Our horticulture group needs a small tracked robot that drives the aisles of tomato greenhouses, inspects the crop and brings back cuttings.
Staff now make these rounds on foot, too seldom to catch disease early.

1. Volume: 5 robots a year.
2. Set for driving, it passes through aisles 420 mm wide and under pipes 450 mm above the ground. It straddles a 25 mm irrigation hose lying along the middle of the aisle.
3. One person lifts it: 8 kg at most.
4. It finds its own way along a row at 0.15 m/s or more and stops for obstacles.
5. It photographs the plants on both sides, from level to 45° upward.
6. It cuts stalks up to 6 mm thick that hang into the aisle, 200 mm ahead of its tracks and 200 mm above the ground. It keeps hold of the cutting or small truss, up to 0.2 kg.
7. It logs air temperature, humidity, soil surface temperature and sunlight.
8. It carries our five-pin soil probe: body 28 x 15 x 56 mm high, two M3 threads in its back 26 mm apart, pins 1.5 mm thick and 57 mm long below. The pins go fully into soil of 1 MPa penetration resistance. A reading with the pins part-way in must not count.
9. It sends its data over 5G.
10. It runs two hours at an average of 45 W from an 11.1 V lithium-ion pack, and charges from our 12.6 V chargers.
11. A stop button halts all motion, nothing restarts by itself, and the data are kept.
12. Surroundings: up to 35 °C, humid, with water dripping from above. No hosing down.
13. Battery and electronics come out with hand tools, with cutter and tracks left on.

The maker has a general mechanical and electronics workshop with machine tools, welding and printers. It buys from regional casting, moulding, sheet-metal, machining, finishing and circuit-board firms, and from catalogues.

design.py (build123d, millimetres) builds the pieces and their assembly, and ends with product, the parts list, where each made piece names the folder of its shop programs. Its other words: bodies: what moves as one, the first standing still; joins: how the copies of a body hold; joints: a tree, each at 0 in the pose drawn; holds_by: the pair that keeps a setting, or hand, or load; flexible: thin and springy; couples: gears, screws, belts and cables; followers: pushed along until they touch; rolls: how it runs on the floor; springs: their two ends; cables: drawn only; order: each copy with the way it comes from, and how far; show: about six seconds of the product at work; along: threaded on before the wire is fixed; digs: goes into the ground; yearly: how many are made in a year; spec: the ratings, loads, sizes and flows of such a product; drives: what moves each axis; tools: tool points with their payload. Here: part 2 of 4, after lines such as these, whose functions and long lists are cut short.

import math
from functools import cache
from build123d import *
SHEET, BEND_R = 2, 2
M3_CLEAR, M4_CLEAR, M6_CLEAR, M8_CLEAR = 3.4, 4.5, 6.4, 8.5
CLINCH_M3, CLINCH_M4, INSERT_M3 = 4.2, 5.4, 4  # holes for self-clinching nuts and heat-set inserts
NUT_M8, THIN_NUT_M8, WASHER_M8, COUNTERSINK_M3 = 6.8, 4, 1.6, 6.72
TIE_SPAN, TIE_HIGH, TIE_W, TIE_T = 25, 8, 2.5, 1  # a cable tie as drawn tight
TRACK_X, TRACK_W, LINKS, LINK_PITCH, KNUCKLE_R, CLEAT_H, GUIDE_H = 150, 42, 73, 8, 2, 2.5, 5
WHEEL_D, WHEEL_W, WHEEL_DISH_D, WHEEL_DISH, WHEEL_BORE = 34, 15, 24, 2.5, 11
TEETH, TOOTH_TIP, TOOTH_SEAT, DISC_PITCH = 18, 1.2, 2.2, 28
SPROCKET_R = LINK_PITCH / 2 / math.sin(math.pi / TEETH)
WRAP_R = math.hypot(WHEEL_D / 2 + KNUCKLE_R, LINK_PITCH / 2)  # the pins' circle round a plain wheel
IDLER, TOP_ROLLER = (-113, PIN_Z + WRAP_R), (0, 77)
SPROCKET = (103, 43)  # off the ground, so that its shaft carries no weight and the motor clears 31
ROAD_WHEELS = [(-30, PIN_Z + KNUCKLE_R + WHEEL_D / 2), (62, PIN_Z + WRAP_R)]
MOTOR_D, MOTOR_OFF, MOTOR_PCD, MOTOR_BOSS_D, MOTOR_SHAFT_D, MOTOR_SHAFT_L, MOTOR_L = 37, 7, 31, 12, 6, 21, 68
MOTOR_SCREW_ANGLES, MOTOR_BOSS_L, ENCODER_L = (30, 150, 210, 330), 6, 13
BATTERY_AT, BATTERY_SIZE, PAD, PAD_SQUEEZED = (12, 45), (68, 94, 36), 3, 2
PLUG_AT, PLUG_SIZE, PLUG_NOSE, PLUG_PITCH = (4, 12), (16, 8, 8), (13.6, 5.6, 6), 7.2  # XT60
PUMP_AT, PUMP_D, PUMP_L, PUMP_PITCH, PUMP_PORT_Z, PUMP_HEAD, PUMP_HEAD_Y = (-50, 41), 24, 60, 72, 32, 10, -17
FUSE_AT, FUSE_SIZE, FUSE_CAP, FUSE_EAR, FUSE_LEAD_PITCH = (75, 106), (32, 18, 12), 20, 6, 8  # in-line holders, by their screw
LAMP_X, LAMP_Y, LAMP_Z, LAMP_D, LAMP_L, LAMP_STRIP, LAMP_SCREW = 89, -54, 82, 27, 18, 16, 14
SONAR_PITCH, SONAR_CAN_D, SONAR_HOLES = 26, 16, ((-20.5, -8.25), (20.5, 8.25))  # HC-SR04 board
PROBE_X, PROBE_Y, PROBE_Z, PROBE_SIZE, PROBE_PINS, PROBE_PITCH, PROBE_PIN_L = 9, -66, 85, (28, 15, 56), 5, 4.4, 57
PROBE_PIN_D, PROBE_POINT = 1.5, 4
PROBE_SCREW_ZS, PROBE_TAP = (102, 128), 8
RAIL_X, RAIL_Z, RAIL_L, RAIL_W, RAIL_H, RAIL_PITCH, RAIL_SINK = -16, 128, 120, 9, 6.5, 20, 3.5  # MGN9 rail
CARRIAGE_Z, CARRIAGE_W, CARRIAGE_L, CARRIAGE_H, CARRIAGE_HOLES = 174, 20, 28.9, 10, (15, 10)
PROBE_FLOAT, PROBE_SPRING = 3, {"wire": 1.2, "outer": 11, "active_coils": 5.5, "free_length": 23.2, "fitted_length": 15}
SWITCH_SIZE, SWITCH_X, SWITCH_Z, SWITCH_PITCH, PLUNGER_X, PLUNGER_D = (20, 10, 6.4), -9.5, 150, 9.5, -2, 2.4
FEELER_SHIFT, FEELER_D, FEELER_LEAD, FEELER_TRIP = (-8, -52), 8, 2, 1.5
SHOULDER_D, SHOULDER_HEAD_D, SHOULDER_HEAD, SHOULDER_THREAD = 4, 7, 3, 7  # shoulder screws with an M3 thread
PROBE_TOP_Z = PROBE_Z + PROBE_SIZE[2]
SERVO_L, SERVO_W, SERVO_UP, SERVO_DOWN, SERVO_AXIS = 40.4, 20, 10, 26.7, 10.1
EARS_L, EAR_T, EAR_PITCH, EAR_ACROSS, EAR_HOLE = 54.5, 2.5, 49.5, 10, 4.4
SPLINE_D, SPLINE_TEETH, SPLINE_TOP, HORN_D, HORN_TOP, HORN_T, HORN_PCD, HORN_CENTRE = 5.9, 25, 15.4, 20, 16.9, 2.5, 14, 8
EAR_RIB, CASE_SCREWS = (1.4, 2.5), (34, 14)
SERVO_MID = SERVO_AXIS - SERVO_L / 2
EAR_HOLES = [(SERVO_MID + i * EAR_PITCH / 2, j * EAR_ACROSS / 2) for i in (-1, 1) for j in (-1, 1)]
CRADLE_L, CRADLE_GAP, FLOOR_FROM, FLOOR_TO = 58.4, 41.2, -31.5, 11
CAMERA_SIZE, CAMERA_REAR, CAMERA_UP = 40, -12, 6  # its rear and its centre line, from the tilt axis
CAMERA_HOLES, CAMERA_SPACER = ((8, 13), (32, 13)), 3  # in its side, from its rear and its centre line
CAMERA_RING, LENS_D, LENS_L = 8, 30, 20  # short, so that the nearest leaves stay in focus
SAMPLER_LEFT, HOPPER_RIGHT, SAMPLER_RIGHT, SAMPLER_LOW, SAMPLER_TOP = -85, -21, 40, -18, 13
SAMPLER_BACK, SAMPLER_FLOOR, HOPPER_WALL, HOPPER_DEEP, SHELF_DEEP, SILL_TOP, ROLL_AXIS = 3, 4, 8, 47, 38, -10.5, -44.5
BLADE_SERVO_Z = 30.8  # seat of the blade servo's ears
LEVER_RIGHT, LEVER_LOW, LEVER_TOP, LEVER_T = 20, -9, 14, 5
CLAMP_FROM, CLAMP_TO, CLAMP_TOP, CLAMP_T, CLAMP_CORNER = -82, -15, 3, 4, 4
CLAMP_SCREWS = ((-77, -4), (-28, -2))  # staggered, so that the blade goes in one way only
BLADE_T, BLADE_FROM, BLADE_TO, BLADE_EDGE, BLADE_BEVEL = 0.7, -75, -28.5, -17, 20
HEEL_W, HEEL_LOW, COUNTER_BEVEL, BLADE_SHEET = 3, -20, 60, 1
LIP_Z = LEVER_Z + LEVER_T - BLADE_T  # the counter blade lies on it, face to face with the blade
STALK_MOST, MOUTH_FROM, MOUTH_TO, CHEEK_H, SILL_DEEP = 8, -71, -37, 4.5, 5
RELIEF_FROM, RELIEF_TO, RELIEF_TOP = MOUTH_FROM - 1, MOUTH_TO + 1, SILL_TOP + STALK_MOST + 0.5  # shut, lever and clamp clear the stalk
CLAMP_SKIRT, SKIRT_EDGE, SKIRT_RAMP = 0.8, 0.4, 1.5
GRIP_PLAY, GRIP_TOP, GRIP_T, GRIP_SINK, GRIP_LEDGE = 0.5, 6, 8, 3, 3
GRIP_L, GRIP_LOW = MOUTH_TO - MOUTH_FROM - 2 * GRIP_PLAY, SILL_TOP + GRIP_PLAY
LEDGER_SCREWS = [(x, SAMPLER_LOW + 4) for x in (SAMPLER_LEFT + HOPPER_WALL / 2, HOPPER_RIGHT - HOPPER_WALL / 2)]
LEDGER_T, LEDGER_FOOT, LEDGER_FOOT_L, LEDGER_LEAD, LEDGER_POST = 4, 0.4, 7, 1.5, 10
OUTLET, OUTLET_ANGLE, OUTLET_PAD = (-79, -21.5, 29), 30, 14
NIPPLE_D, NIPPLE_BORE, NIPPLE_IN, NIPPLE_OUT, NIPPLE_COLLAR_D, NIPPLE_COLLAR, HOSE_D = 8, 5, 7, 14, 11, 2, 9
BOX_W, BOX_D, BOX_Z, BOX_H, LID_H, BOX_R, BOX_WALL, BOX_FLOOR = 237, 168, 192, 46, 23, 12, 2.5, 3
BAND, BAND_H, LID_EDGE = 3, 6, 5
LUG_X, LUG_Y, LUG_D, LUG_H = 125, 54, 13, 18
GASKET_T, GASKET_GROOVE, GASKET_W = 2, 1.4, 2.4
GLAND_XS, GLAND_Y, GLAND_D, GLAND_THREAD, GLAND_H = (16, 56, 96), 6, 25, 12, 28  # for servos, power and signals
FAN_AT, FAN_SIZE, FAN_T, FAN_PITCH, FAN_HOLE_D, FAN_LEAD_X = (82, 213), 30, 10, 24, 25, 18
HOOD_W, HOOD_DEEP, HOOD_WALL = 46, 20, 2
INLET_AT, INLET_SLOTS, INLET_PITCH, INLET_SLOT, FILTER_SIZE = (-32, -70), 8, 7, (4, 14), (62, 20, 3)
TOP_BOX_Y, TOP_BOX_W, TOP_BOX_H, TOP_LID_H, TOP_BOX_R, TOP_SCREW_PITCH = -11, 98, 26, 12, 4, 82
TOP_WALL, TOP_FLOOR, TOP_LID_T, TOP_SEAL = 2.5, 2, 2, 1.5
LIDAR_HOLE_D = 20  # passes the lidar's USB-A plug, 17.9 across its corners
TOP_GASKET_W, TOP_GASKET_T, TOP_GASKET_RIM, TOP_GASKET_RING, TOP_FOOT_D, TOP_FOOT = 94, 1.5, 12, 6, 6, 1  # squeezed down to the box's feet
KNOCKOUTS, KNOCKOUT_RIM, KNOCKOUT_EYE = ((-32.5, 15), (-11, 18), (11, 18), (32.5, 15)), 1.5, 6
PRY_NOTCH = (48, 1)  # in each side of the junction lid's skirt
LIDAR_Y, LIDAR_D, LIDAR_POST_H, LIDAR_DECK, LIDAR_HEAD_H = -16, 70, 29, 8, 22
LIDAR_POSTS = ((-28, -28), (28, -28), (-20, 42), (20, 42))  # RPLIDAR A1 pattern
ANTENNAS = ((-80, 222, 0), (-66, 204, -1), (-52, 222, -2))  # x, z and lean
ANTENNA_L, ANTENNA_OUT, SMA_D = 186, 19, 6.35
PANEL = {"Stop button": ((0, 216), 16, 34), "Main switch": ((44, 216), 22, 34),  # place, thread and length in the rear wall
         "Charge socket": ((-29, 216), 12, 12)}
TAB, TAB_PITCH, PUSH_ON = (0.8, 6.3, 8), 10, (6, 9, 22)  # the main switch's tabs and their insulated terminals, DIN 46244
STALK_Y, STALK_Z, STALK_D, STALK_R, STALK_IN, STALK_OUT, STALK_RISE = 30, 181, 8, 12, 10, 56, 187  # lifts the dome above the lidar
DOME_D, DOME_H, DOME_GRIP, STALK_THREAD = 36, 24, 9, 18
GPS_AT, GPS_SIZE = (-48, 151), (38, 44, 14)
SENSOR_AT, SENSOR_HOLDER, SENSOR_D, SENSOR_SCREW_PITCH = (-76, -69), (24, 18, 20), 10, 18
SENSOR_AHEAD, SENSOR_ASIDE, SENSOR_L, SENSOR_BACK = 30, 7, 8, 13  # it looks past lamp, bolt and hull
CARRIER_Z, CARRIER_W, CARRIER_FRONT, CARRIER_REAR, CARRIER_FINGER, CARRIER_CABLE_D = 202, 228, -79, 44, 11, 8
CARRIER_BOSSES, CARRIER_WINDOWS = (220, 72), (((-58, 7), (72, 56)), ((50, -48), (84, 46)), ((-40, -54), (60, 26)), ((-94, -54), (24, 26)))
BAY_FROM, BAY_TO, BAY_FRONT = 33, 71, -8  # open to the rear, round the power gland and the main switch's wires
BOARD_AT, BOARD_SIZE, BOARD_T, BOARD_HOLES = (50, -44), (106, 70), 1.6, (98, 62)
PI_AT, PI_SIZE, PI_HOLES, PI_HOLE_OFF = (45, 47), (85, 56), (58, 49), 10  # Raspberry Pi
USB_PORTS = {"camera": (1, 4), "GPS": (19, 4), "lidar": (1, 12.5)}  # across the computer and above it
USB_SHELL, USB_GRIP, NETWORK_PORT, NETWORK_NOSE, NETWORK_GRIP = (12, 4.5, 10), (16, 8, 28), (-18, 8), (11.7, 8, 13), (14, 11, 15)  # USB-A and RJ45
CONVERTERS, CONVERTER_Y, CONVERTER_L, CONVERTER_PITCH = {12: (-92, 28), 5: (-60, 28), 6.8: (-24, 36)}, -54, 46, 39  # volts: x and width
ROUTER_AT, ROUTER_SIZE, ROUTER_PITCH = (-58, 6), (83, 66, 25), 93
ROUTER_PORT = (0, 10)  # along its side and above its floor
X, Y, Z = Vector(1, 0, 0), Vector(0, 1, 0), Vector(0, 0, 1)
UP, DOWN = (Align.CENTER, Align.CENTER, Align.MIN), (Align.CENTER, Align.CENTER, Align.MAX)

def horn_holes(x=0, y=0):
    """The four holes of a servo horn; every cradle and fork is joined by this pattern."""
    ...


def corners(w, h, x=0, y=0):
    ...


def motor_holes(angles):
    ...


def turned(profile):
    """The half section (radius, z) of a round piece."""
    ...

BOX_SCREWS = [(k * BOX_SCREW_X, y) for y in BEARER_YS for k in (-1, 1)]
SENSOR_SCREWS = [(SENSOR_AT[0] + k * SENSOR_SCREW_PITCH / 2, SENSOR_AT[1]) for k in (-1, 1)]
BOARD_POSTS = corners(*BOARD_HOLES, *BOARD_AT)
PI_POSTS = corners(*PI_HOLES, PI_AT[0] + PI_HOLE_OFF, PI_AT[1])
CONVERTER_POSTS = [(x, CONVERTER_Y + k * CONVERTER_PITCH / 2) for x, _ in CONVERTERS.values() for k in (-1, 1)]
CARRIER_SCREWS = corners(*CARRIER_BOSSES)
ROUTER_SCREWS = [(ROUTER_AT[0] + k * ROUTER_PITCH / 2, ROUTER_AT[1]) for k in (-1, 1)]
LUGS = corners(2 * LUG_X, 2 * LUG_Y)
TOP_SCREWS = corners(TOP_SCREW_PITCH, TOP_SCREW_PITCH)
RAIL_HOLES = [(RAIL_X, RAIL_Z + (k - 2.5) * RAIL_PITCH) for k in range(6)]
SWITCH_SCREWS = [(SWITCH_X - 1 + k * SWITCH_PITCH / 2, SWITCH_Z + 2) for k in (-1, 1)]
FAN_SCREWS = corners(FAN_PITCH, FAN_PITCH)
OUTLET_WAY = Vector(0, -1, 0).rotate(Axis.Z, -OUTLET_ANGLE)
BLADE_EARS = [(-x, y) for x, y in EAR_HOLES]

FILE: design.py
def make_hopper():
    """The cutting lies in here, held by its stalk on the lip; the hose draws off water, sap and crumbs. The blade's servo lies beside it."""
    height, floor = SAMPLER_TOP - SAMPLER_LOW, SAMPLER_LOW + SAMPLER_FLOOR
    left, right, sill = SAMPLER_LEFT + HOPPER_WALL, HOPPER_RIGHT - HOPPER_WALL, HOPPER_DEEP - SILL_DEEP
    with BuildPart() as hopper:
        with Locations((SAMPLER_LEFT, SAMPLER_LOW)):
            Box(SAMPLER_RIGHT - SAMPLER_LEFT, height, SHELF_DEEP, align=Align.MIN)
            Box(HOPPER_RIGHT - SAMPLER_LEFT, height, HOPPER_DEEP, align=Align.MIN)
            Box(HOPPER_RIGHT - SAMPLER_LEFT, SILL_TOP - SAMPLER_LOW, LIP_Z, align=Align.MIN)
        chamfer(hopper.edges().filter_by(Axis.Y).group_by(Axis.X)[-1].sort_by(Axis.Z)[0], 6)  # the camera turns past this corner
        with BuildSketch():  # pad for the hose nipple
            along = OUTLET_WAY.cross(Z) * (OUTLET_PAD / 2)
            centre = Vector(*OUTLET[:2])
            Polygon(centre + along, centre - along, (OUTLET[0] + OUTLET_PAD, SAMPLER_LOW), (OUTLET[0], floor), align=None)
        extrude(amount=SHELF_DEEP)
        with BuildSketch(Plane.YZ.offset(left)):  # the hopper, with a ramp up to its sill
            Polygon((floor, SAMPLER_BACK), (SAMPLER_TOP, SAMPLER_BACK), (SAMPLER_TOP, HOPPER_DEEP), (SILL_TOP, HOPPER_DEEP),
                    (SILL_TOP, sill), (floor, sill - 6), align=None)
        extrude(amount=right - left, mode=Mode.SUBTRACT)
        for start, end in ((left, MOUTH_FROM), (MOUTH_TO, right)):  # cheeks, which keep a stalk under edge and pad
            with BuildSketch(Plane.YZ.offset(start)):
                Polygon((floor, sill - 9), (SILL_TOP + CHEEK_H, sill), (SILL_TOP + CHEEK_H, HOPPER_DEEP), (floor, HOPPER_DEEP), align=None)
            extrude(amount=end - start, dir=X)
        with Locations((-SERVO_MID, floor, SAMPLER_BACK)):
            Box(CRADLE_GAP, height, SHELF_DEEP, align=(Align.CENTER, Align.MIN, Align.MIN), mode=Mode.SUBTRACT)
        with Locations((HOPPER_RIGHT, floor, BLADE_SERVO_Z)):  # seats of the ears
            Box(SAMPLER_RIGHT - HOPPER_RIGHT - 2, height, SHELF_DEEP, align=Align.MIN, mode=Mode.SUBTRACT)
        with BuildSketch(Plane.XZ.offset(4)):  # way for the servo's lead
            with Locations((HOPPER_RIGHT + 2, SAMPLER_BACK)):
                Polygon((0, 0), (10, 0), (10, 17), (0, 7), align=None)
        extrude(amount=-height, mode=Mode.SUBTRACT)
        with Locations([(x, y, BLADE_SERVO_Z) for x, y in BLADE_EARS], [(x, y, LIP_Z) for x, y in LEDGER_SCREWS]):
            Hole(INSERT_M3 / 2, 9)
        with Locations((ROLL_AXIS, 0)):
            Hole(HORN_CENTRE / 2 - 0.5, SAMPLER_BACK)
            with Locations(horn_holes()):
                Hole(M3_CLEAR / 2, SAMPLER_BACK)
        with Locations(Plane(OUTLET, Z, OUTLET_WAY)):
            Hole(NIPPLE_D / 2 + 0.1, OUTLET_PAD)
    return hopper.part


def make_blade_lever():
    """Four studs in the horn drive it, and the horn's centre screw holds it."""
    with BuildPart() as lever:
        with Locations((SAMPLER_LEFT, LEVER_LOW)):
            Box(LEVER_RIGHT - SAMPLER_LEFT, LEVER_TOP - LEVER_LOW, LEVER_T, align=Align.MIN)
        fillet(lever.edges().filter_by(Axis.Z), 1)
        with Locations((RELIEF_FROM, LEVER_LOW)):  # room for the stalk, and a pocket for the grip pad
            Box(RELIEF_TO - RELIEF_FROM, RELIEF_TOP - LEVER_LOW, LEVER_T, align=Align.MIN, mode=Mode.SUBTRACT)
            Box(RELIEF_TO - RELIEF_FROM, GRIP_TOP - LEVER_LOW, GRIP_SINK, align=Align.MIN, mode=Mode.SUBTRACT)
        with Locations((RELIEF_FROM - 2, GRIP_TOP)):  # the ledge on which the pad bears
            Box(RELIEF_TO - RELIEF_FROM + 4, GRIP_LEDGE, GRIP_T - GRIP_SINK, align=(Align.MIN, Align.MIN, Align.MAX))
        with Locations((0, 0, LEVER_T)):
            CounterSinkHole(M3_CLEAR / 2, COUNTERSINK_M3 / 2, counter_sink_angle=90)
        with Locations(horn_holes()):
            Hole(1.55, LEVER_T - 1.4)
        with Locations(Plane.XY.reverse()), Locations([(x, -y) for x, y in CLAMP_SCREWS]):
            CounterSinkHole(M3_CLEAR / 2, COUNTERSINK_M3 / 2, counter_sink_angle=90)
    return lever.part


def make_blade_clamp():
    """Set back over the mouth, so that the plant's stump lies free on the ledger. A thin ramp there carries on from the bevel, and sheds the stump."""
    with BuildPart() as clamp:
        with Locations((CLAMP_FROM, LEVER_LOW)):
            Box(CLAMP_TO - CLAMP_FROM, CLAMP_TOP - LEVER_LOW, CLAMP_T, align=Align.MIN)
        *square, round_corner = clamp.edges().filter_by(Axis.Z).sort_by(Axis((0, 0, 0), X + Y))
        fillet(square, 1)
        fillet(round_corner, CLAMP_CORNER)
        with BuildSketch(Plane.YZ.offset(RELIEF_FROM)):
            Polygon((LEVER_LOW, SKIRT_EDGE), (LEVER_LOW + SKIRT_RAMP, CLAMP_SKIRT), (RELIEF_TOP, CLAMP_SKIRT), (RELIEF_TOP, CLAMP_T), (LEVER_LOW, CLAMP_T),
                    align=None)
        extrude(amount=RELIEF_TO - RELIEF_FROM, dir=X, mode=Mode.SUBTRACT)
        with Locations(CLAMP_SCREWS):
            Hole(INSERT_M3 / 2)
    return clamp.part


def make_grip_pad():
    """The grip's spring, stuck under the lever's ledge. The thickest stalk dents it by less than half, with about 20 N, so the lever always shuts."""
    with BuildPart() as pad:
        Box(GRIP_L, GRIP_TOP - GRIP_LOW, GRIP_T, align=Align.MIN)
    return pad.part


def make_blade(bevel=True):
    """Its flat side shears on the counter blade. The heel, ground from that side, enters first and leads the edge in."""
    heel, run = BLADE_TO - HEEL_W, BLADE_T / math.tan(math.radians(BLADE_BEVEL))
    with BuildPart() as blade:
        with BuildSketch():
            Polygon((CLAMP_FROM + 1, CLAMP_TOP - 0.5), (CLAMP_FROM + 1, LEVER_LOW), (BLADE_FROM, LEVER_LOW - 1), (BLADE_FROM, BLADE_EDGE), (heel, BLADE_EDGE),
                    (heel, HEEL_LOW), (BLADE_TO, HEEL_LOW), (BLADE_TO, LEVER_LOW - 1), (CLAMP_TO - 1, LEVER_LOW),
                    (CLAMP_TO - CLAMP_CORNER, CLAMP_TOP - 0.5), align=None)
            with Locations(CLAMP_SCREWS):
                Circle(M3_CLEAR / 2, mode=Mode.SUBTRACT)
        extrude(amount=BLADE_T)
        if bevel:
            with BuildSketch(Plane.YZ.offset(heel)):
                Polygon((BLADE_EDGE, 0), (BLADE_EDGE + run, BLADE_T), (BLADE_EDGE, BLADE_T), align=None)
            extrude(amount=CLAMP_FROM, dir=X, mode=Mode.SUBTRACT)
            with BuildSketch(Plane.YZ):
                Polygon((HEEL_LOW, 0), (HEEL_LOW + run, 0), (HEEL_LOW, BLADE_T), align=None)
            extrude(amount=CLAMP_FROM, dir=X, mode=Mode.SUBTRACT)
    return blade.part


def make_counter_blade(bevel=True):
    """The shoulders of the ledger's screws clamp it on the hopper's lip."""
    with BuildPart() as blade:
        with BuildSketch():
            with Locations((SAMPLER_LEFT, SAMPLER_LOW)):
                Rectangle(HOPPER_RIGHT - SAMPLER_LEFT, SILL_TOP - SAMPLER_LOW, align=Align.MIN)
            with Locations(LEDGER_SCREWS):
                Circle(M3_CLEAR / 2 - 0.1, mode=Mode.SUBTRACT)
        extrude(amount=BLADE_T)
        if bevel:
            with BuildSketch(Plane.YZ):
                Polygon((SILL_TOP, 0), (SILL_TOP, BLADE_T), (SILL_TOP - BLADE_T / math.tan(math.radians(COUNTER_BEVEL)), 0), align=None)
            extrude(amount=SAMPLER_LEFT, dir=X, mode=Mode.SUBTRACT)
    return blade.part


def make_ledger():
    """Two springs press it on the blade, and so the blade on the counter blade; with the blade out, its feet keep the slot open."""
    length, height = HOPPER_RIGHT - SAMPLER_LEFT, SILL_TOP - SAMPLER_LOW
    with BuildPart() as ledger:
        with Locations((SAMPLER_LEFT, SAMPLER_LOW, -LEDGER_FOOT)):
            Box(length, height, LEDGER_T + LEDGER_FOOT, align=Align.MIN)
        fillet(ledger.edges().filter_by(Axis.Z), 1)
        with BuildSketch(Plane.YZ.offset(SAMPLER_LEFT + LEDGER_FOOT_L)):  # the slot, with its lead-in
            Polygon((SAMPLER_LOW, -LEDGER_FOOT), (SILL_TOP, -LEDGER_FOOT), (SILL_TOP, LEDGER_LEAD), (SILL_TOP - 2 * LEDGER_LEAD, 0),
                    (SAMPLER_LOW, 0), align=None)
        extrude(amount=length - 2 * LEDGER_FOOT_L, dir=X, mode=Mode.SUBTRACT)
        with Locations(LEDGER_SCREWS):
            Hole(SHOULDER_D / 2 + 0.15)
    return ledger.part


NIPPLE_PROFILE = [(NIPPLE_D / 2 - 0.8, NIPPLE_OUT), (NIPPLE_D / 2 - 0.3, NIPPLE_OUT - 3), (NIPPLE_D / 2 - 0.3, NIPPLE_COLLAR),
                  (NIPPLE_COLLAR_D / 2, NIPPLE_COLLAR),
                  (NIPPLE_COLLAR_D / 2, 0), (NIPPLE_D / 2, 0), (NIPPLE_D / 2, 0.4 - NIPPLE_IN), (NIPPLE_D / 2 - 0.4, -NIPPLE_IN)]


def make_hose_nipple():
    with BuildPart() as nipple:
        revolve(turned([(NIPPLE_BORE / 2, -NIPPLE_IN), *NIPPLE_PROFILE[::-1], (NIPPLE_BORE / 2, NIPPLE_OUT)]), Axis.Z)
    return nipple.part


# ======== Boxes; both are stock enclosures, drilled to a template
def box_outline(grow, z=0):
    with BuildSketch(Plane.XY.offset(z)) as outline:
        RectangleRounded(BOX_W + 2 * grow, BOX_D + 2 * grow, BOX_R + grow)
    return outline.sketch


def make_main_box():
    """Closed against rain; its openings face the ground or lie under the fan's hood."""
    rear = Plane((0, BOX_D / 2, -BOX_Z), X, -Y)
    with BuildPart() as box:
        extrude(box_outline(0), BOX_H)
        fillet(box.edges().group_by(Axis.Z)[0], 2)
        extrude(box_outline(BAND, BOX_H - BAND_H), BAND_H)
        with Locations([(x, y, BOX_H) for x, y in LUGS]):
            Box(LUG_D, 2 * LUG_D, BAND_H, align=DOWN)
            Cylinder(LUG_D / 2, LUG_H - LUG_D / 2, align=DOWN)
            with Locations((0, 0, LUG_D / 2 - LUG_H)):
                Sphere(LUG_D / 2)
            Hole(2, 10)
        extrude(box_outline(-BOX_WALL, BOX_FLOOR), BOX_H, mode=Mode.SUBTRACT)
        with BuildSketch(Plane.XY.offset(BOX_H)):  # groove for the gasket
            add(box_outline(GASKET_W / 2 + 0.4))
            add(box_outline(-GASKET_W / 2 - 0.4), mode=Mode.SUBTRACT)
        extrude(amount=-GASKET_GROOVE, mode=Mode.SUBTRACT)
        with Locations([(x, y, CARRIER_Z - BOX_Z) for x, y in CARRIER_SCREWS]):
            Cylinder(4.5, CARRIER_Z - BOX_Z - BOX_FLOOR, align=DOWN)
            Hole(1.5, 7)
        with Locations(rear), Locations(FAN_AT):
            with Locations(FAN_SCREWS):
                Hole(M3_CLEAR / 2, BOX_WALL)
            Hole(FAN_HOLE_D / 2, BOX_WALL)
            with Locations((FAN_LEAD_X, 0)):
                Hole(2, BOX_WALL)
        with BuildSketch():  # air inlet
            with Locations(INLET_AT), GridLocations(INLET_PITCH, 0, INLET_SLOTS, 1):
                SlotOverall(INLET_SLOT[1], INLET_SLOT[0], rotation=90)
        extrude(amount=BOX_FLOOR, mode=Mode.SUBTRACT)
        with Locations(BOX_SCREWS):
            Hole(M4_CLEAR / 2, BOX_FLOOR)
        with Locations(SENSOR_SCREWS):
            Hole(M3_CLEAR / 2, BOX_FLOOR)
        with Locations(SENSOR_AT):
            Hole(CARRIER_CABLE_D / 2, BOX_FLOOR)
        with Locations([(x, GLAND_Y) for x in GLAND_XS]):
            Hole(GLAND_D / 2 + 0.1, BOX_FLOOR)
        with BuildSketch(rear):
            for at, d in (*[(a[:2], SMA_D) for a in ANTENNAS], *[p[:2] for p in PANEL.values()]):
                with Locations(at):
                    Circle(round(d + 0.2, 1) / 2)
        extrude(amount=BOX_WALL, mode=Mode.SUBTRACT)
    return box.part


def make_main_lid():
    with BuildPart() as lid:
        extrude(box_outline(0), LID_H)
        fillet(lid.edges().group_by(Axis.Z)[-1], LID_EDGE)
        extrude(box_outline(BAND), BAND_H)
        with Locations(LUGS):
            Box(LUG_D, 2 * LUG_D, BAND_H, align=UP)
            Hole(M4_CLEAR / 2, BAND_H)
        with BuildPart(mode=Mode.SUBTRACT) as room:
            extrude(box_outline(-BOX_WALL), LID_H - BOX_FLOOR)
            fillet(room.edges().group_by(Axis.Z)[-1], LID_EDGE - BOX_WALL)
        with Locations((0, TOP_BOX_Y, LID_H)):
            Hole(GLAND_D / 2 + 0.1, BOX_FLOOR)
            with Locations(TOP_SCREWS):
                Hole(M3_CLEAR / 2, BOX_FLOOR)
    return lid.part


def make_gasket():
    with BuildPart() as gasket:
        extrude(box_outline(GASKET_W / 2), GASKET_T)
        extrude(box_outline(-GASKET_W / 2), GASKET_T, mode=Mode.SUBTRACT)
    return gasket.part


def make_fan_hood():
    """Keeps rain and fingers from the fan, which its posts press to the wall; open below."""
    half, inside = FAN_SIZE / 2, HOOD_DEEP - HOOD_WALL
    with BuildPart() as hood:
        with Locations((0, -half)):
            Box(HOOD_W, FAN_SIZE + 0.5 + HOOD_WALL, HOOD_DEEP, align=(Align.CENTER, Align.MIN, Align.MIN))
            fillet(hood.edges().filter_by(Axis.Z).group_by(Axis.Y)[-1], HOOD_WALL)
            Box(HOOD_W - 2 * HOOD_WALL, FAN_SIZE + 0.5, inside, align=(Align.CENTER, Align.MIN, Align.MIN), mode=Mode.SUBTRACT)
        with Locations([(x, y, FAN_T) for x, y in FAN_SCREWS]):
            Cylinder(3.6, HOOD_DEEP - FAN_T, align=UP)
            Hole(M3_CLEAR / 2)
    return hood.part


def make_filter_mat():
    """Open-cell foam, stuck by its rim over the air inlet."""
    with BuildPart() as mat:
        with BuildSketch():
            RectangleRounded(*FILTER_SIZE[:2], 4)
        extrude(amount=FILTER_SIZE[2])
    return mat.part


def make_junction_box():
    """Each wall has a sunken panel with four rimmed knockouts. Its four feet stop the squeeze of the gasket under it."""
    width = TOP_BOX_W - 3
    with BuildPart() as box:
        with BuildSketch():
            RectangleRounded(width, width, TOP_BOX_R)
        extrude(amount=TOP_BOX_H)
        with BuildSketch(Plane.XY.offset(TOP_FLOOR)):
            RectangleRounded(width - 2 * TOP_WALL, width - 2 * TOP_WALL, 2)
        extrude(amount=TOP_BOX_H, mode=Mode.SUBTRACT)
        walls = [Plane(out * width / 2, Z.cross(out), out) for out in (X, Y, -X, -Y)]
        with BuildSketch(*walls):
            with Locations((0, TOP_BOX_H / 2 - 1)):
                RectangleRounded(width - 2 * TOP_BOX_R - 1, TOP_BOX_H - 4, 1.5)
        extrude(amount=-0.8, taper=45, mode=Mode.SUBTRACT)
        with BuildSketch(*walls):
            for x, d in KNOCKOUTS:
                with Locations((x, TOP_BOX_H / 2 - 1)):
                    Circle(d / 2 + KNOCKOUT_RIM)
        extrude(amount=-1)
        with BuildSketch(*walls):
            for x, d in KNOCKOUTS:
                with Locations((x, TOP_BOX_H / 2 - 1)):
                    for ring in (d, KNOCKOUT_EYE):
                        Circle(ring / 2)
                        Circle(ring / 2 - 1.2, mode=Mode.SUBTRACT)
        extrude(amount=-1.8, mode=Mode.SUBTRACT)
        with Locations(TOP_SCREWS):
            Cylinder(4.5, TOP_BOX_H, align=UP)
            Cylinder(TOP_FOOT_D / 2, TOP_FOOT, align=DOWN)
            Hole(M3_CLEAR / 2)
        Hole(GLAND_D / 2 + 0.1)
    return box.part


def make_junction_gasket():
    """Closed-cell EPDM between main lid and junction box: a frame round the rim and the screws, and a ring round the bush."""
    with BuildPart() as gasket:
        with BuildSketch():
            RectangleRounded(TOP_GASKET_W, TOP_GASKET_W, TOP_BOX_R)
            RectangleRounded(TOP_GASKET_W - 2 * TOP_GASKET_RIM, TOP_GASKET_W - 2 * TOP_GASKET_RIM, TOP_BOX_R, mode=Mode.SUBTRACT)
            Rectangle(TOP_GASKET_W, TOP_GASKET_RING)
            Circle(GLAND_D / 2 + TOP_GASKET_RING)
            Circle(GLAND_D / 2 + 0.2, mode=Mode.SUBTRACT)
            with Locations(TOP_SCREWS):
                Circle(TOP_FOOT_D / 2 + 0.2, mode=Mode.SUBTRACT)
        extrude(amount=TOP_GASKET_T)
    return gasket.part


def make_junction_lid():
    """Its rim, with a moulded-in seal, lies on the box's, and a skirt laps over the joint."""
    width = TOP_BOX_W - 3
    with BuildPart() as lid:
        with BuildSketch(Plane.XY.offset(-TOP_SEAL)):
            RectangleRounded(TOP_BOX_W, TOP_BOX_W, TOP_BOX_R + 1)
        extrude(amount=TOP_LID_H + TOP_SEAL)
        fillet(lid.edges().group_by(Axis.Z)[-1], 1.5)
        with BuildSketch():
            RectangleRounded(width + 0.2, width + 0.2, TOP_BOX_R)
        extrude(amount=-TOP_SEAL, mode=Mode.SUBTRACT)
        with Locations((0, 0, -TOP_SEAL)), PolarLocations(TOP_BOX_W / 2, 4):
            Box(2 * TOP_WALL, *PRY_NOTCH, align=UP, mode=Mode.SUBTRACT)
        with BuildSketch():
            RectangleRounded(width - 2 * TOP_WALL + 2, width - 2 * TOP_WALL + 2, 2)
        extrude(amount=TOP_LID_H - TOP_LID_T, mode=Mode.SUBTRACT)
        with Locations(TOP_SCREWS):
            Cylinder(4.5, TOP_LID_H - TOP_LID_T, align=UP)
            Hole(1.5, 8)
        with Locations((0, 0, TOP_LID_H)):
            Hole(LIDAR_HOLE_D / 2, TOP_LID_T)
            with Locations([(x, y + LIDAR_Y - TOP_BOX_Y) for x, y in LIDAR_POSTS]):
                Hole(1.45, TOP_LID_T)
    return lid.part


def make_carrier():
    """With its plugs pulled it lifts out with all that it carries: the supply's wiring stays in the box, within the open bay."""
    with BuildPart() as carrier:
        with BuildSketch():
            with Locations((0, (CARRIER_FRONT + CARRIER_REAR) / 2)):
                RectangleRounded(CARRIER_W, CARRIER_REAR - CARRIER_FRONT, 8)
            for x, y in PI_POSTS[1::2]:
                SlotCenterPoint((x, (y + CARRIER_REAR) / 2 - 3), (x, y - 0.5), CARRIER_FINGER)
            for at, size in CARRIER_WINDOWS:
                with Locations(at):
                    RectangleRounded(*size, 6, mode=Mode.SUBTRACT)
            with Locations((BAY_FROM, BAY_FRONT)):
                RectangleRounded(BAY_TO - BAY_FROM, BOX_D / 2, 8, align=Align.MIN, mode=Mode.SUBTRACT)
            with Locations([(x, GLAND_Y) for x in GLAND_XS[::2]]):
                Circle(GLAND_D / 2 + 1, mode=Mode.SUBTRACT)
            with Locations(SENSOR_AT):  # way for the climate sensor's cable
                Circle(CARRIER_CABLE_D / 2, mode=Mode.SUBTRACT)
            with Locations(*BOARD_POSTS, *PI_POSTS, *CONVERTER_POSTS, *ROUTER_SCREWS):
                Circle(CLINCH_M3 / 2, mode=Mode.SUBTRACT)
            with Locations(CARRIER_SCREWS):
                Circle(M3_CLEAR / 2, mode=Mode.SUBTRACT)
        extrude(amount=SHEET)
    return carrier.part


def make_controller_board():
    with BuildPart() as board:
        with BuildSketch():
            RectangleRounded(*BOARD_SIZE, 2)
            with Locations(corners(*BOARD_HOLES)):
                Circle(1.6, mode=Mode.SUBTRACT)
        extrude(amount=BOARD_T)
    return board.part


SENSOR_WAY = Vector(0, 0, -1).rotate(Axis.X, -SENSOR_AHEAD).rotate(Axis.Y, SENSOR_ASIDE)
SENSOR_SEAT = Plane((0, 1, -SENSOR_BACK), z_dir=-SENSOR_WAY)


def make_sensor_holder():
    """Hangs under the main box, with the climate sensor looking at the soil ahead, between hull and track."""
    with BuildPart() as holder:
        Box(*SENSOR_HOLDER, align=DOWN)
        fillet(holder.edges().filter_by(Axis.Z), 2)
        Hole(CARRIER_CABLE_D / 2 - 0.5, SENSOR_BACK + 2)
        with Locations(SENSOR_SEAT):
            Cylinder(SENSOR_D / 2 + 0.1, SENSOR_HOLDER[2], align=DOWN, mode=Mode.SUBTRACT)
        with GridLocations(SENSOR_SCREW_PITCH, 0, 2, 1):
            Hole(1.25, 9)
    return holder.part


def make_dome_stalk():
    with BuildPart() as stalk:
        with BuildLine(Plane.XZ) as path:
            FilletPolyline((-STALK_IN, 0), (STALK_OUT, 0), (STALK_OUT, STALK_RISE), radius=STALK_R)
        with BuildSketch(Plane.YZ.offset(-STALK_IN)):
            Circle(STALK_D / 2)
        sweep(path=path.line)
    return stalk.part


# ======== Bought: fasteners and bearings
def hexagon(across, z=0):
    with BuildSketch(Plane.XY.offset(z)) as outline:
        RegularPolygon(across / 2, 6, major_radius=False)
    return outline.sketch


def make_pan_screw(d, length):
    head, high = {2.2: (4.2, 1.8), 2.5: (5, 2.1), 2.9: (5.5, 2.4), 3: (5.6, 2.4), 4: (8, 3.1)}[d]
    with BuildPart() as screw:
        revolve(turned([(0, -length), (0.38 * d, -length), (d / 2, 0.12 * d - length), (d / 2, 0), (head / 2, 0), (head / 2, 0.45 * high), (0.3 * head, high),
                        (0, high)]), Axis.Z)
        with Locations((0, 0, high)):
            Box(0.5 * head, 0.12 * head, 0.6 * high, align=DOWN, mode=Mode.SUBTRACT)
            Box(0.12 * head, 0.5 * head, 0.6 * high, align=DOWN, mode=Mode.SUBTRACT)
    return screw.part


def make_button_screw(d, length):
    head, high = {3: (5.7, 1.65), 5: (9.5, 2.75), 6: (10.5, 3.3)}[d]
    with BuildPart() as screw:
        revolve(turned([(0, -length), (0.4 * d, -length), (d / 2, 0.1 * d - length), (d / 2, 0), (head / 2, 0), (head / 2, 0.15 * high),
                        (0.45 * head, 0.4 * high), (0.42 * d, high), (0, high)]), Axis.Z)
        extrude(hexagon(2 * d / 3, high), -0.6 * high, mode=Mode.SUBTRACT)
    return screw.part


def make_cap_screw(d, length):
    with BuildPart() as screw:
        Cylinder(d / 2, length, align=DOWN)
        chamfer(screw.edges().group_by(Axis.Z)[0], 0.12 * d)
        Cylinder(0.75 * d + 0.5, d, align=UP)
        extrude(hexagon(d - 0.5, d), -0.55 * d, mode=Mode.SUBTRACT)
    return screw.part


def make_countersunk_screw(d, length):
    with BuildPart() as screw:
        revolve(turned([(0, -length), (0.4 * d, -length), (d / 2, 0.1 * d - length), (d / 2, -0.62 * d), (1.12 * d, 0), (0, 0)]), Axis.Z)
        extrude(hexagon(2 * d / 3), -0.4 * d, mode=Mode.SUBTRACT)
    return screw.part


def make_set_screw(d, length):
    with BuildPart() as screw:
        Cylinder(d / 2, length, align=DOWN)
        chamfer(screw.edges().group_by(Axis.Z)[0], 0.12 * d)
        extrude(hexagon(d / 2), -d / 2, mode=Mode.SUBTRACT)
    return screw.part


def make_shoulder_screw(length):
    """Its shoulder stands on z = 0."""
    r, head, top = SHOULDER_D / 2, SHOULDER_HEAD_D / 2, length + SHOULDER_HEAD
    with BuildPart() as screw:
        revolve(turned([(0, -SHOULDER_THREAD), (1.2, -SHOULDER_THREAD), (1.5, 0.3 - SHOULDER_THREAD), (1.5, -1.5), (1.1, -1.5), (1.1, 0), (r, 0), (r, length),
                        (head, length), (head, top - 0.3), (head - 0.3, top), (0, top)]), Axis.Z)
        extrude(hexagon(2, top), -2, mode=Mode.SUBTRACT)
    return screw.part


def make_cap_nut():
    with BuildPart() as nut:
        add(make_nut(5, 8, 4))
        with Locations((0, 0, 4)):
            Cylinder(3.75, 6, align=UP)
        fillet(nut.edges().group_by(Axis.Z)[-1], 3.6)
        Hole(2.5, 6)
    return nut.part


def make_hull_bolt():
    with BuildPart() as bolt:
        Cylinder(4, 70, align=DOWN)
        chamfer(bolt.edges().group_by(Axis.Z)[0], 0.6)
        extrude(hexagon(13), 5.3)
    return bolt.part


def make_nut(d, across, high, collar=0):
    with BuildPart() as nut:
        extrude(hexagon(across), high)
        edge = across / 14
        revolve(turned([(0, 0), (across / 2, 0), (0.6 * across, 1.3 * edge), (0.6 * across, high - 1.3 * edge), (across / 2, high), (0, high)]), Axis.Z,
                mode=Mode.INTERSECT)
        if collar:
            with Locations((0, 0, high)):
                Cone(0.47 * across, 0.4 * across, collar, align=UP)
        Hole(d / 2)
    return nut.part


def make_ring(bore, d, high, align=UP):
    """Washer, shim, insert, standoff or a bearing's inner ring."""
    with BuildPart() as ring:
        Cylinder(d / 2, high, align=align)
        Hole(bore / 2)
    return ring.part


def make_clinch_nut(d, shank, body, high):
    with BuildPart() as nut:
        Cylinder(body / 2, high, align=UP)
        Cylinder(shank / 2, 0.9, align=DOWN)
        Hole(d / 2)
    return nut.part


def make_outer_ring(inner, d, width, flange=0):
    """With its shields, which lie below the rings' faces."""
    with BuildPart() as ring:
        Cylinder(d / 2, width, align=UP)
        chamfer(ring.edges().filter_by(GeomType.CIRCLE), 0.2)
        if flange:
            Cylinder(d / 2 + 0.75, flange, align=UP)
        Hole(inner / 2 + 0.05)
        with Locations((0, 0, 0), (0, 0, width)):
            Hole(0.43 * d, 0.3)
    return ring.part


def make_cable_tie():
    """Round a strip of sheet and the leads that lie on it."""
    with BuildPart() as tie:
        with BuildSketch():
            with Locations((0, TIE_HIGH / 2)):
                RectangleRounded(TIE_SPAN + 2 * TIE_T, TIE_HIGH + 2 * TIE_T, TIE_T)
                Rectangle(TIE_SPAN, TIE_HIGH, mode=Mode.SUBTRACT)
        extrude(amount=TIE_W / 2, both=True)
        with Locations((8 - TIE_SPAN / 2, TIE_HIGH)):
            Box(5, 3.6, 4.7, align=(Align.CENTER, Align.MIN, Align.CENTER))
    return tie.part

# ======== Bought: drives and tracks
def make_rail():
    with BuildPart() as rail:
        Box(RAIL_W, RAIL_L, RAIL_H, align=UP)
        with Locations((0, 0, 4.1)), GridLocations(RAIL_W, 0, 2, 1):  # ball tracks
            Box(1.6, RAIL_L, 1.6, mode=Mode.SUBTRACT)
        with Locations([(0, z - RAIL_Z, RAIL_H) for _, z in RAIL_HOLES]):
            CounterBoreHole(1.75, 3, RAIL_SINK)
    return rail.part


def make_carriage():
    with BuildPart() as carriage:
        with Locations((0, 0, 2)):
            Box(CARRIAGE_W, CARRIAGE_L - 10, CARRIAGE_H - 2, align=UP)
            Box(CARRIAGE_W - 0.6, CARRIAGE_L, CARRIAGE_H - 2.4, align=UP)  # end caps
        Box(RAIL_W + 0.2, CARRIAGE_L, RAIL_H + 0.1, align=UP, mode=Mode.SUBTRACT)
        with Locations((0, 0, 4.1)), GridLocations(RAIL_W, 0, 2, 1):  # rows of balls
            Box(1.4, CARRIAGE_L, 1.4)
        with Locations((0, 0, CARRIAGE_H)), Locations(corners(*CARRIAGE_HOLES)):
            Hole(1.5, 3)
    return carriage.part


def make_servo_case(ribs=True):
    """The lift's servo hangs by the upper faces of its ears, and has their ribs pared off."""
    with BuildPart() as case:
        with Locations((SERVO_MID, 0, -SERVO_DOWN)):
            Box(SERVO_L, SERVO_W, SERVO_UP + SERVO_DOWN, align=UP)
        fillet(case.edges().filter_by(Axis.Z), 1)
        with BuildSketch(Plane.XY.offset(-3), Plane.XY.offset(4 - SERVO_DOWN)):  # seams of gear cap and floor
            with Locations((SERVO_MID, 0)):
                Rectangle(SERVO_L + 1, SERVO_W + 1)
                RectangleRounded(SERVO_L - 0.6, SERVO_W - 0.6, 0.7, mode=Mode.SUBTRACT)
        extrude(amount=0.4, mode=Mode.SUBTRACT)
        with BuildSketch():
            with Locations((SERVO_MID, 0)):
                RectangleRounded(EARS_L, SERVO_W, 1.6)
            with Locations(EAR_HOLES):
                Circle(EAR_HOLE / 2, mode=Mode.SUBTRACT)
        extrude(amount=EAR_T)
        if ribs:
            with BuildSketch(Plane.XZ):
                with Locations((SERVO_MID, EAR_T)):
                    Trapezoid(EARS_L - 1, EAR_RIB[1], 25, align=(Align.CENTER, Align.MIN))
            extrude(amount=EAR_RIB[0] / 2, both=True)
        with BuildSketch(Plane.XY.offset(-SERVO_DOWN)):  # the sunken heads of its four case screws
            with Locations(corners(*CASE_SCREWS, SERVO_MID)):
                Circle(2)
                Circle(1.6, mode=Mode.SUBTRACT)
                Rectangle(2, 0.5)
        extrude(amount=1, mode=Mode.SUBTRACT)
        with BuildSketch(Plane.XY.offset(SERVO_UP)):
            Circle(6.5)
            with Locations((-8, 0)):
                Circle(5)
        extrude(amount=1.6)
        with Locations((0, 0, SERVO_UP + 1.6)):
            Hole(SPLINE_D / 2 + 0.05, 6)
    return case.part


def spline(z):
    """The 25 teeth on which a horn sits."""
    with BuildSketch(Plane.XY.offset(z)) as teeth:
        Polygon(*[Vector(SPLINE_D / 2 - 0.25 * (k % 2), 0).rotate(Axis.Z, 180 * k / SPLINE_TEETH) for k in range(2 * SPLINE_TEETH)], align=None)
    return teeth.sketch


def make_servo_output():
    with BuildPart() as output:
        with Locations((0, 0, SERVO_UP + 1.9)):
            Cylinder(SPLINE_D / 2 + 0.02, 6.2, align=DOWN)
        extrude(spline(SPLINE_TOP), SERVO_UP - SPLINE_TOP)
        with Locations((0, 0, SPLINE_TOP)):
            Hole(1.5, 6)
    return output.part


def make_servo_horn():
    with BuildPart() as horn:
        with Locations((0, 0, HORN_TOP)):
            Cylinder(HORN_D / 2, HORN_T, align=DOWN)
            Cylinder(4.5, HORN_TOP - SERVO_UP - 2.1, align=DOWN)
        Hole(M3_CLEAR / 2 - 0.1)
        extrude(spline(0), SPLINE_TOP, mode=Mode.SUBTRACT)
        with Locations(horn_holes()):
            Hole(1.5)
    return horn.part


def make_gear_motor():
    """A closed cap covers its brushes, terminals and encoder."""
    r, end = MOTOR_D / 2, -MOTOR_L - ENCODER_L
    with BuildPart() as motor:
        with Locations((0, MOTOR_OFF)):
            add(revolve(turned([(0, end), (r - 2, end), (r - 0.5, end + 1.5), (r - 0.5, 2 - MOTOR_L), (r - 1, 2 - MOTOR_L), (r - 1, -24), (r, -24),
                                (r, -23), (r - 0.3, -23), (r - 0.3, -3), (r, -3), (r, 0), (0, 0)]), Axis.Z, mode=Mode.PRIVATE))
        Cylinder(MOTOR_BOSS_D / 2, MOTOR_BOSS_L, align=UP)
        Hole(MOTOR_SHAFT_D / 2 + 0.03, MOTOR_BOSS_L)
        with Locations(motor_holes(range(30, 360, 60))):
            Cylinder(1.5, 4, align=DOWN, mode=Mode.SUBTRACT)
        with Locations((0, MOTOR_OFF + r - 4, end + ENCODER_L / 2)):  # its plug, on top
            Box(14, 8, 6, align=(Align.CENTER, Align.MIN, Align.CENTER))
    return motor.part


def make_motor_shaft():
    with BuildPart() as shaft:
        with Locations((0, 0, MOTOR_SHAFT_L)):
            Cylinder(MOTOR_SHAFT_D / 2, MOTOR_SHAFT_L + 5.9, align=DOWN)
        chamfer(shaft.edges().group_by(Axis.Z)[-1], 0.4)
        with Locations((MOTOR_SHAFT_D - 0.5, 0, MOTOR_SHAFT_L)):  # the flat
            Box(MOTOR_SHAFT_D, MOTOR_SHAFT_D, 12, align=DOWN, mode=Mode.SUBTRACT)
    return shaft.part


def track_pins():
    """The hinge pins, evenly round the loop from behind the sprocket."""
    with BuildSketch() as loop:
        for centre, r in ((SPROCKET, SPROCKET_R), (TOP_ROLLER, WRAP_R), (IDLER, WRAP_R), (ROAD_WHEELS[1], WRAP_R)):
            with Locations(centre):
                Circle(r)
        make_hull()
    path = loop.wire()
    start = path.param_at_point((SPROCKET[0] + SPROCKET_R, SPROCKET[1], 0))
    way = 1 if path.tangent_at(start).Y > 0 else -1
    return [path.position_at((start + way * k / LINKS) % 1) for k in range(LINKS)]


@cache
def make_track_link(pitch):
    """Along x from pin to pin, with the ground at -y and the pins along z."""
    half, r = TRACK_W / 2, KNUCKLE_R
    with BuildPart() as link:
        with Locations((pitch / 2, 0)):
            Box(pitch - 2 * r - 0.6, 2 * r, TRACK_W)
        for pin, bands in ((0, ((-half, -17.5), (-10.5, -4), (4, 10.5), (17.5, half))), (pitch, ((-17.2, -10.8), (-3.7, 3.7), (10.8, 17.2)))):
            for low, high in bands:
                with BuildSketch(Plane.XY.offset(low)):
                    SlotCenterPoint(((pin + pitch / 2) / 2, 0), (pin, 0), 2 * r)
                extrude(amount=high - low)
        with BuildSketch(*[Plane.XY.offset(k * DISC_PITCH / 2) for k in (-1, 1)]):  # windows for the sprocket's teeth
            Rectangle(pitch, 2 * r, align=(Align.MIN, Align.CENTER))
            with Locations((pitch, 0)):
                Circle(r, mode=Mode.SUBTRACT)
        extrude(amount=SHEET / 2 + 0.5, both=True, mode=Mode.SUBTRACT)
        with BuildSketch(Plane((pitch / 2, -r, 0), X, -Y)):
            Rectangle(3, TRACK_W)
        with BuildSketch(Plane((pitch / 2, -r - CLEAT_H, 0), X, -Y)):
            Rectangle(2, TRACK_W - 5)
        loft()
        with BuildSketch(*[Plane.XY.offset(k * (WHEEL_W / 2 + 1.75)) for k in (-1, 1)]):  # guides beside the wheels
            with Locations((pitch / 2, r)):
                Trapezoid(3.4, GUIDE_H, 79, align=(Align.CENTER, Align.MIN))
        extrude(amount=1.25, both=True)
    return link.part


def make_track():  # one closed chain, its links drawn as they lie
    pins = track_pins()
    with BuildPart() as track:
        add([Plane(a, b - a, Z).location * make_track_link(round((b - a).length, 2)) for a, b in zip(pins, pins[1:] + pins[:1])])
        with Locations(pins):
            Cylinder(0.75, TRACK_W + 0.4)
    return track.part


# ======== Bought: sensors and lamps
def make_lidar_base():
    with BuildPart() as base:
        with BuildSketch(Plane.XY.offset(LIDAR_POST_H)):
            Circle(LIDAR_D / 2)
            with Locations(LIDAR_POSTS):
                Circle(4)
            with Locations((0, 47)):
                Circle(14)
            Polygon(*[LIDAR_POSTS[k] for k in (0, 1, 3, 2)], align=None)
        extrude(amount=4)
        with Locations((0, 0, LIDAR_POST_H + 4.6)):  # the fixed rim under the head
            Cylinder(LIDAR_D / 2, LIDAR_DECK - 5.2, align=UP)
        with Locations((0, 0, LIDAR_POST_H)):
            Cylinder(LIDAR_D / 2 - 1, 5, align=UP)
            Box(44, 34, 7, align=DOWN)  # its circuit board
            with Locations((0, 47)):
                Cylinder(15, 14, align=DOWN)  # motor
                Cylinder(6, LIDAR_DECK + 3, align=UP)  # pulley
        with Locations(LIDAR_POSTS):
            Cylinder(3, LIDAR_POST_H, align=UP)
            Hole(1.25, 7)
        with Locations((0, 0, LIDAR_POST_H + LIDAR_DECK)):
            Hole(10.05, 6)
    return base.part


def make_lidar_head():
    with BuildPart() as head:
        Cylinder(LIDAR_D / 2, LIDAR_HEAD_H, align=UP)
        fillet(head.edges().group_by(Axis.Z)[-1], 1.2)
        Cylinder(10, 5.9, align=DOWN)
        with BuildSketch(Plane((0, LIDAR_D / 2, LIDAR_HEAD_H / 2 + 1), X, -Y)):  # windows of laser and receiver
            with Locations((-13, 0)):
                RectangleRounded(16, 10, 2)
            with Locations((15, 0)):
                Circle(4)
        extrude(amount=12, mode=Mode.SUBTRACT)
        with Locations((0, 0, LIDAR_HEAD_H)), PolarLocations(29, 3, 30):
            Hole(2, 3)
    return head.part


def make_camera():
    """Looks along z, from its rear face; its mounting side is +x."""
    with BuildPart() as camera:
        with BuildSketch() as section:
            Rectangle(CAMERA_SIZE, CAMERA_SIZE)
            chamfer(section.vertices(), 3)
        extrude(amount=CAMERA_SIZE)
        chamfer(camera.edges().group_by(Axis.Z)[0] + camera.edges().group_by(Axis.Z)[-1], 1)
        with BuildSketch(Plane.XY.offset(4)):  # the ribbed body between the end caps
            Rectangle(CAMERA_SIZE + 2, CAMERA_SIZE + 2)
            RectangleRounded(CAMERA_SIZE - 1.6, CAMERA_SIZE - 1.6, 4, mode=Mode.SUBTRACT)
            Rectangle(CAMERA_SIZE, CAMERA_SIZE - 6, align=(Align.MIN, Align.CENTER), mode=Mode.SUBTRACT)
            with Locations([(-CAMERA_SIZE / 2, y) for y in (-1, -6, -11)]):
                Rectangle(4, 1.6)
        extrude(amount=CAMERA_SIZE - 8, mode=Mode.SUBTRACT)
        with Locations((0, 0, CAMERA_SIZE)):
            Cylinder(16, CAMERA_RING, align=UP)
            with Locations((0, 0, CAMERA_RING)):
                Hole(12.7, 6)  # CS mount, 1-32 UN
        with Locations(Plane.YZ.offset(CAMERA_SIZE / 2)), Locations([(y, z) for z, y in CAMERA_HOLES]):
            Hole(1.5, 6)
        Cylinder(3.5, 3, align=DOWN)  # cable boot
    return camera.part


def make_lens():
    r = LENS_D / 2
    with BuildPart() as lens:
        revolve(turned([(0, -4), (12.7, -4), (12.7, 0), (r, 0), (r, 4), (r - 0.5, 4), (r - 0.5, 6), (r, 6), (r, LENS_L - 1), (r - 1, LENS_L),
                        (r - 3, LENS_L), (r - 5, LENS_L - 3), (0, LENS_L - 2)]), Axis.Z)
        with Locations((0, 0, LENS_L - 6.5)), PolarLocations(r, 30):  # grip of the focus ring
            Box(1.2, 1.4, 5, align=UP, mode=Mode.SUBTRACT)
        with Locations(Plane((r, 0, 10), Y, X)):  # its lock screw
            Cylinder(1.75, 5)
    return lens.part


def make_sonar():
    with BuildPart() as sonar:
        Box(45, 20, 1.6, align=DOWN)
        with GridLocations(SONAR_PITCH, 0, 2, 1):
            Cylinder(SONAR_CAN_D / 2, 12, align=UP)
            with Locations((0, 0, 12)):
                Hole(6.2, 1.5)
        with Locations(SONAR_HOLES):
            Hole(1.2)
        with Locations((0, -6, -1.6)):
            Box(10, 4, 6, align=DOWN)  # socket
    return sonar.part


def make_soil_probe():
    with BuildPart() as probe:
        Box(*PROBE_SIZE, align=UP)
        fillet(probe.edges().filter_by(Axis.Z), 2)
        with GridLocations(PROBE_PITCH, 0, PROBE_PINS, 1):
            Cylinder(PROBE_PIN_D / 2, PROBE_PIN_L - PROBE_POINT, align=DOWN)
            with Locations((0, 0, PROBE_POINT - PROBE_PIN_L)):
                Cone(0.2, PROBE_PIN_D / 2, PROBE_POINT, align=DOWN)
        with Locations(Plane.XZ.offset(-PROBE_SIZE[1] / 2)), Locations([(0, z - PROBE_Z) for z in PROBE_SCREW_ZS]):
            Hole(1.5, PROBE_TAP)
    return probe.part


def make_probe_switch():
    """Drawn in the holder's frame; its plunger points down."""
    with BuildPart() as switch:
        with Locations((SWITCH_X, SWITCH_Z)):
            Box(*SWITCH_SIZE, align=UP)
        with Locations(SWITCH_SCREWS):
            Hole(1.2)
        with Locations(Plane((PLUNGER_X, PROBE_TOP_Z, SWITCH_SIZE[2] / 2), X, Y)):
            Cylinder(PLUNGER_D / 2 + 0.03, SWITCH_Z - PROBE_TOP_Z + PROBE_FLOAT, align=UP, mode=Mode.SUBTRACT)
    return switch.part


def make_switch_plunger():
    with BuildPart() as plunger:
        Cylinder(PLUNGER_D / 2, SWITCH_Z - PROBE_TOP_Z - 0.5, align=UP)
        chamfer(plunger.edges().group_by(Axis.Z)[0], 0.4)
    return plunger.part


def make_feeler_button():
    """A plunger with a mushroom head, wide enough not to sink into loose soil."""
    r, low = FEELER_D / 2, PROBE_Z - FEELER_LEAD - PROBE_TOP_Z - FEELER_SHIFT[1]
    with BuildPart() as button:
        Cylinder(PLUNGER_D / 2, SWITCH_Z - PROBE_TOP_Z - 0.5, align=UP)
        revolve(turned([(0, low), (r, low), (r, low + 1.5), (PLUNGER_D / 2, 0), (0, 0)]), Axis.Z)
    return button.part


def make_lamp():
    r = LAMP_D / 2
    with BuildPart() as lamp:
        revolve(turned([(0, 8), (2, 8), (2, 0), (r - 4, 0), (r, 6), (r, LAMP_L - 1), (r - 1, LAMP_L), (r - 4, LAMP_L), (r - 4, LAMP_L - 1), (r - 6, LAMP_L - 1),
                        (3, LAMP_L - 5), (2, LAMP_L - 2.5), (0, LAMP_L - 2)]), Axis.Z)
    return lamp.part


def make_gps():
    with BuildPart() as puck:
        with BuildSketch():
            RectangleRounded(*GPS_SIZE[:2], 7)
        extrude(amount=GPS_SIZE[2])
        chamfer(puck.edges().group_by(Axis.Z)[-1], 4)
    return puck.part


def make_dome():
    r = DOME_D / 2
    with BuildPart() as dome:
        Cylinder(r, DOME_H, align=UP)
        fillet(dome.edges().group_by(Axis.Z)[-1], r - 2)
        Cylinder(r + 0.5, 5, align=UP)
        Hole(STALK_D / 2, DOME_GRIP)
    return dome.part


def make_climate_sensor():
    """Looks along -z, from its back."""
    with BuildPart() as sensor:
        Cylinder(SENSOR_D / 2, SENSOR_L, align=DOWN)
        with GridLocations(7, 0, 2, 1):  # the air's probes
            Cylinder(0.8, SENSOR_L + 9, align=DOWN)
    return sensor.part


def make_antenna():
    """Screws on along y; the blade stands up from its knuckle."""
    with BuildPart() as antenna:
        with BuildSketch(Plane((0, ANTENNA_OUT, -5), X, Z)):
            RectangleRounded(10, 10, 3)
        for z, w, t in ((16, 10, 9), (58, 12, 8), (ANTENNA_L, 7.5, 5)):
            with BuildSketch(Plane((0, ANTENNA_OUT, z), X, Z)):
                RectangleRounded(w, t, 0.3 * t)
        loft(ruled=True)
        with Locations(Plane((0, 3, 0), X, Y)):
            Cylinder(4.6, ANTENNA_OUT - 6, align=UP)
            Hole(SMA_D / 2, 5)
    return antenna.part


# ======== Bought: supply and electronics
def make_battery():
    with BuildPart() as pack:
        Box(*BATTERY_SIZE, align=UP)
        fillet(pack.edges().filter_by(Axis.X), 8)
        fillet(pack.faces().filter_by(Axis.X).edges(), 3)
        with Locations((PLUG_AT[0] - BATTERY_AT[0], PLUG_AT[1] - BATTERY_AT[1], BATTERY_SIZE[2] + PLUG_SIZE[2])):  # its socket
            Box(*PLUG_SIZE, align=DOWN)
            Box(*PLUG_NOSE, align=DOWN, mode=Mode.SUBTRACT)
    return pack.part


def make_pump():
    """Lies along y on its foot. On its head the inlet points to the rear and the outlet ahead."""
    r = PUMP_D / 2
    with BuildPart() as pump:
        Box(12, PUMP_PITCH + 10, 2, align=UP)
        with Locations(Plane((0, 0, r + 1), X, -Y)):
            Cylinder(r, PUMP_L)
        with Locations((0, PUMP_HEAD_Y, PUMP_PORT_Z + 6)):
            Box(14, PUMP_HEAD, PUMP_PORT_Z - r, align=DOWN)
        with Locations(Plane((0, PUMP_HEAD_Y, PUMP_PORT_Z), X, Y)):
            Cylinder(3.7, 3 * PUMP_HEAD)
        with GridLocations(0, PUMP_PITCH, 1, 2):
            Hole(M3_CLEAR / 2)
    return pump.part


def make_fan():
    with BuildPart() as fan:
        with BuildSketch():
            RectangleRounded(FAN_SIZE, FAN_SIZE, 2.5)
            Circle(13.8, mode=Mode.SUBTRACT)
            Circle(8)
            with Locations(FAN_SCREWS):
                Circle(1.6, mode=Mode.SUBTRACT)
        extrude(amount=FAN_T)
        with Locations((0, 0, FAN_T)), PolarLocations(11, 3, 90):  # struts
            Box(7, 1.8, 1.8, align=DOWN)
        with Locations((0, 0, 4)), PolarLocations(10, 7):
            Box(6, 7, 0.8, rotation=(45, 0, 0))
        with Locations((-FAN_SIZE / 2, 0, FAN_T)):  # where the leads leave
            Box(5, 4, 4, align=(Align.MAX, Align.CENTER, Align.MAX))
    return fan.part


def make_computer():
    """Its network and USB sockets face -x."""
    with BuildPart() as pi:
        with BuildSketch():
            RectangleRounded(*PI_SIZE, 3)
            with Locations(corners(*PI_HOLES, PI_HOLE_OFF)):
                Circle(1.35, mode=Mode.SUBTRACT)
        extrude(amount=BOARD_T)
        for at, size in (((-34, -18), (21, 16, 13.5)), ((-36, 1), (17, 14, 16.5)), ((-36, 19), (17, 14, 16.5)), ((10, -24.5), (51, 5, 8.5)),
                         ((13, 2), (22, 22, 9)), ((31, 25), (9, 7, 3.2))):
            with Locations((*at, BOARD_T)):
                Box(*size, align=UP)
        for (y, z), nose in (*[(port, USB_SHELL) for port in USB_PORTS.values()], (NETWORK_PORT, NETWORK_NOSE)):
            with Locations(Plane((-PI_SIZE[0] / 2 - 2, y, BOARD_T + z), -Y, -X)):
                Box(*nose, align=DOWN, mode=Mode.SUBTRACT)
    return pi.part


def make_plug(grip, nose):
    with BuildPart() as plug:
        Box(*grip, align=UP)
        Box(nose[0] + 0.04, nose[1] + 0.04, nose[2], align=DOWN)
    return plug.part


def make_converter(volts):
    width = CONVERTERS[volts][1]
    with BuildPart() as module:
        Box(width, CONVERTER_L, BOARD_T, align=UP)
        with GridLocations(0, CONVERTER_PITCH, 1, 2):
            Hole(1.6)
        with Locations((0, 0, BOARD_T)):
            Box(width / 2 - 2, 14, width / 2 - 3, align=(Align.MAX, Align.CENTER, Align.MIN))  # heat sink
            with Locations((7, 0)):
                Cylinder(5.5, 8, align=UP)  # coil
            with Locations((9, -17), (9, 17)):
                Box(8, 10, 10, align=UP)  # terminals
            with Locations((-8, -13), (-8, 13)):
                Cylinder(4, 10, align=UP)
    return module.part


def make_router():
    with BuildPart() as router:
        Box(*ROUTER_SIZE, align=UP)
        fillet(router.edges().filter_by(Axis.Y), 3)
        Box(ROUTER_PITCH + 9, 12, SHEET, align=UP)  # ears
        with GridLocations(ROUTER_PITCH, 0, 2, 1):
            Hole(M3_CLEAR / 2)
        with Locations([Plane((x - ROUTER_AT[0], ROUTER_SIZE[1] / 2, 16), X, Y) for x, _, _ in ANTENNAS]):
            Cylinder(SMA_D / 2, 7, align=UP)
        with Locations(Plane((ROUTER_SIZE[0] / 2, *ROUTER_PORT), Y, X)):
            Box(*NETWORK_NOSE, align=DOWN, mode=Mode.SUBTRACT)
    return router.part


def make_panel_part(piece, head_d, head_h, tabs=False):
    """Switch or socket: a head on the panel and a threaded body behind it."""
    _, d, length = PANEL[piece]
    with BuildPart() as part:
        Cylinder(head_d / 2, head_h, align=UP)
        chamfer(part.edges().group_by(Axis.Z)[-1], 0.6)
        Cylinder(d / 2, 8, align=DOWN)
        Cylinder(0.4 * d, length - TAB[2] * tabs, align=DOWN)
        if tabs:
            with Locations((0, 0, -length)), GridLocations(TAB_PITCH, 0, 2, 1):
                Box(*TAB, align=UP)
        with Locations((0, 0, head_h)):
            Hole(0.3 * head_d, 0.8)
    return part.part


def make_push_on_terminal():
    with BuildPart() as terminal:
        Box(*PUSH_ON[:2], PUSH_ON[2] / 2, align=UP)
        Cylinder(PUSH_ON[0] / 2 - 0.2, PUSH_ON[2], align=UP)  # crimp barrel
        Box(TAB[0] - 0.04, TAB[1] - 0.04, TAB[2], align=UP, mode=Mode.SUBTRACT)
    return terminal.part


def make_fuse_holder():
    """About the hole in its cap's ear, lying on z = 0. The body, with the fuse and both leads, unlatches and pulls out of the cap."""
    length, width, thick = FUSE_SIZE
    with BuildPart() as holder:
        with Locations((-FUSE_EAR, 0, thick / 2)):
            Box(FUSE_CAP, width, thick, align=(Align.MAX, Align.CENTER, Align.CENTER))
            Box(length, width - 3, thick - 3, align=(Align.MAX, Align.CENTER, Align.CENTER))
        fillet(holder.edges().filter_by(Axis.X), 3)
        with BuildSketch():
            SlotCenterPoint((-FUSE_EAR, 0), (0, 0), 2 * FUSE_EAR - 2)
        extrude(amount=SHEET)
        Hole(M3_CLEAR / 2)
    return holder.part


def make_stop_button():
    with BuildPart() as button:
        add(make_panel_part("Stop button", 20, 5))
        revolve(turned([(0, 4), (7, 4), (7, 13), (15, 13), (15, 22), (11, 26), (0, 27)]), Axis.Z)
    return button.part


def make_grommet(hole, bore):
    with BuildPart() as grommet:
        with Locations((0, 0, 1), (0, 0, -SHEET - 1)):
            Cylinder(hole / 2 + 2.5, 2)
        fillet(grommet.edges(), 0.8)
        Cylinder(hole / 2, SHEET, align=DOWN)
        Hole(bore / 2)
    return grommet.part


def make_sma_socket():
    with BuildPart() as socket:
        extrude(hexagon(8), 2)
        Cylinder(2, 7, align=UP)
        Cylinder(SMA_D / 2, BOX_WALL + 8, align=DOWN)
    return socket.part


def make_gland():
    """It opens in two halves, so that leads go in and out with their plugs on; a sealing ring lies under the hexagon."""
    r = GLAND_D / 2
    with BuildPart() as gland:
        extrude(hexagon(GLAND_D + 5, 1), 5)
        revolve(turned([(0, -GLAND_THREAD), (r, -GLAND_THREAD), (r, 0), (r + 2.4, 0), (r + 2.4, 1), (r, 1), (r, 8), (r + 2, 8), (r + 2, GLAND_H - 6),
                        (r - 1, GLAND_H), (0, GLAND_H)]), Axis.Z)
        Hole(r - 4)
    return gland.part
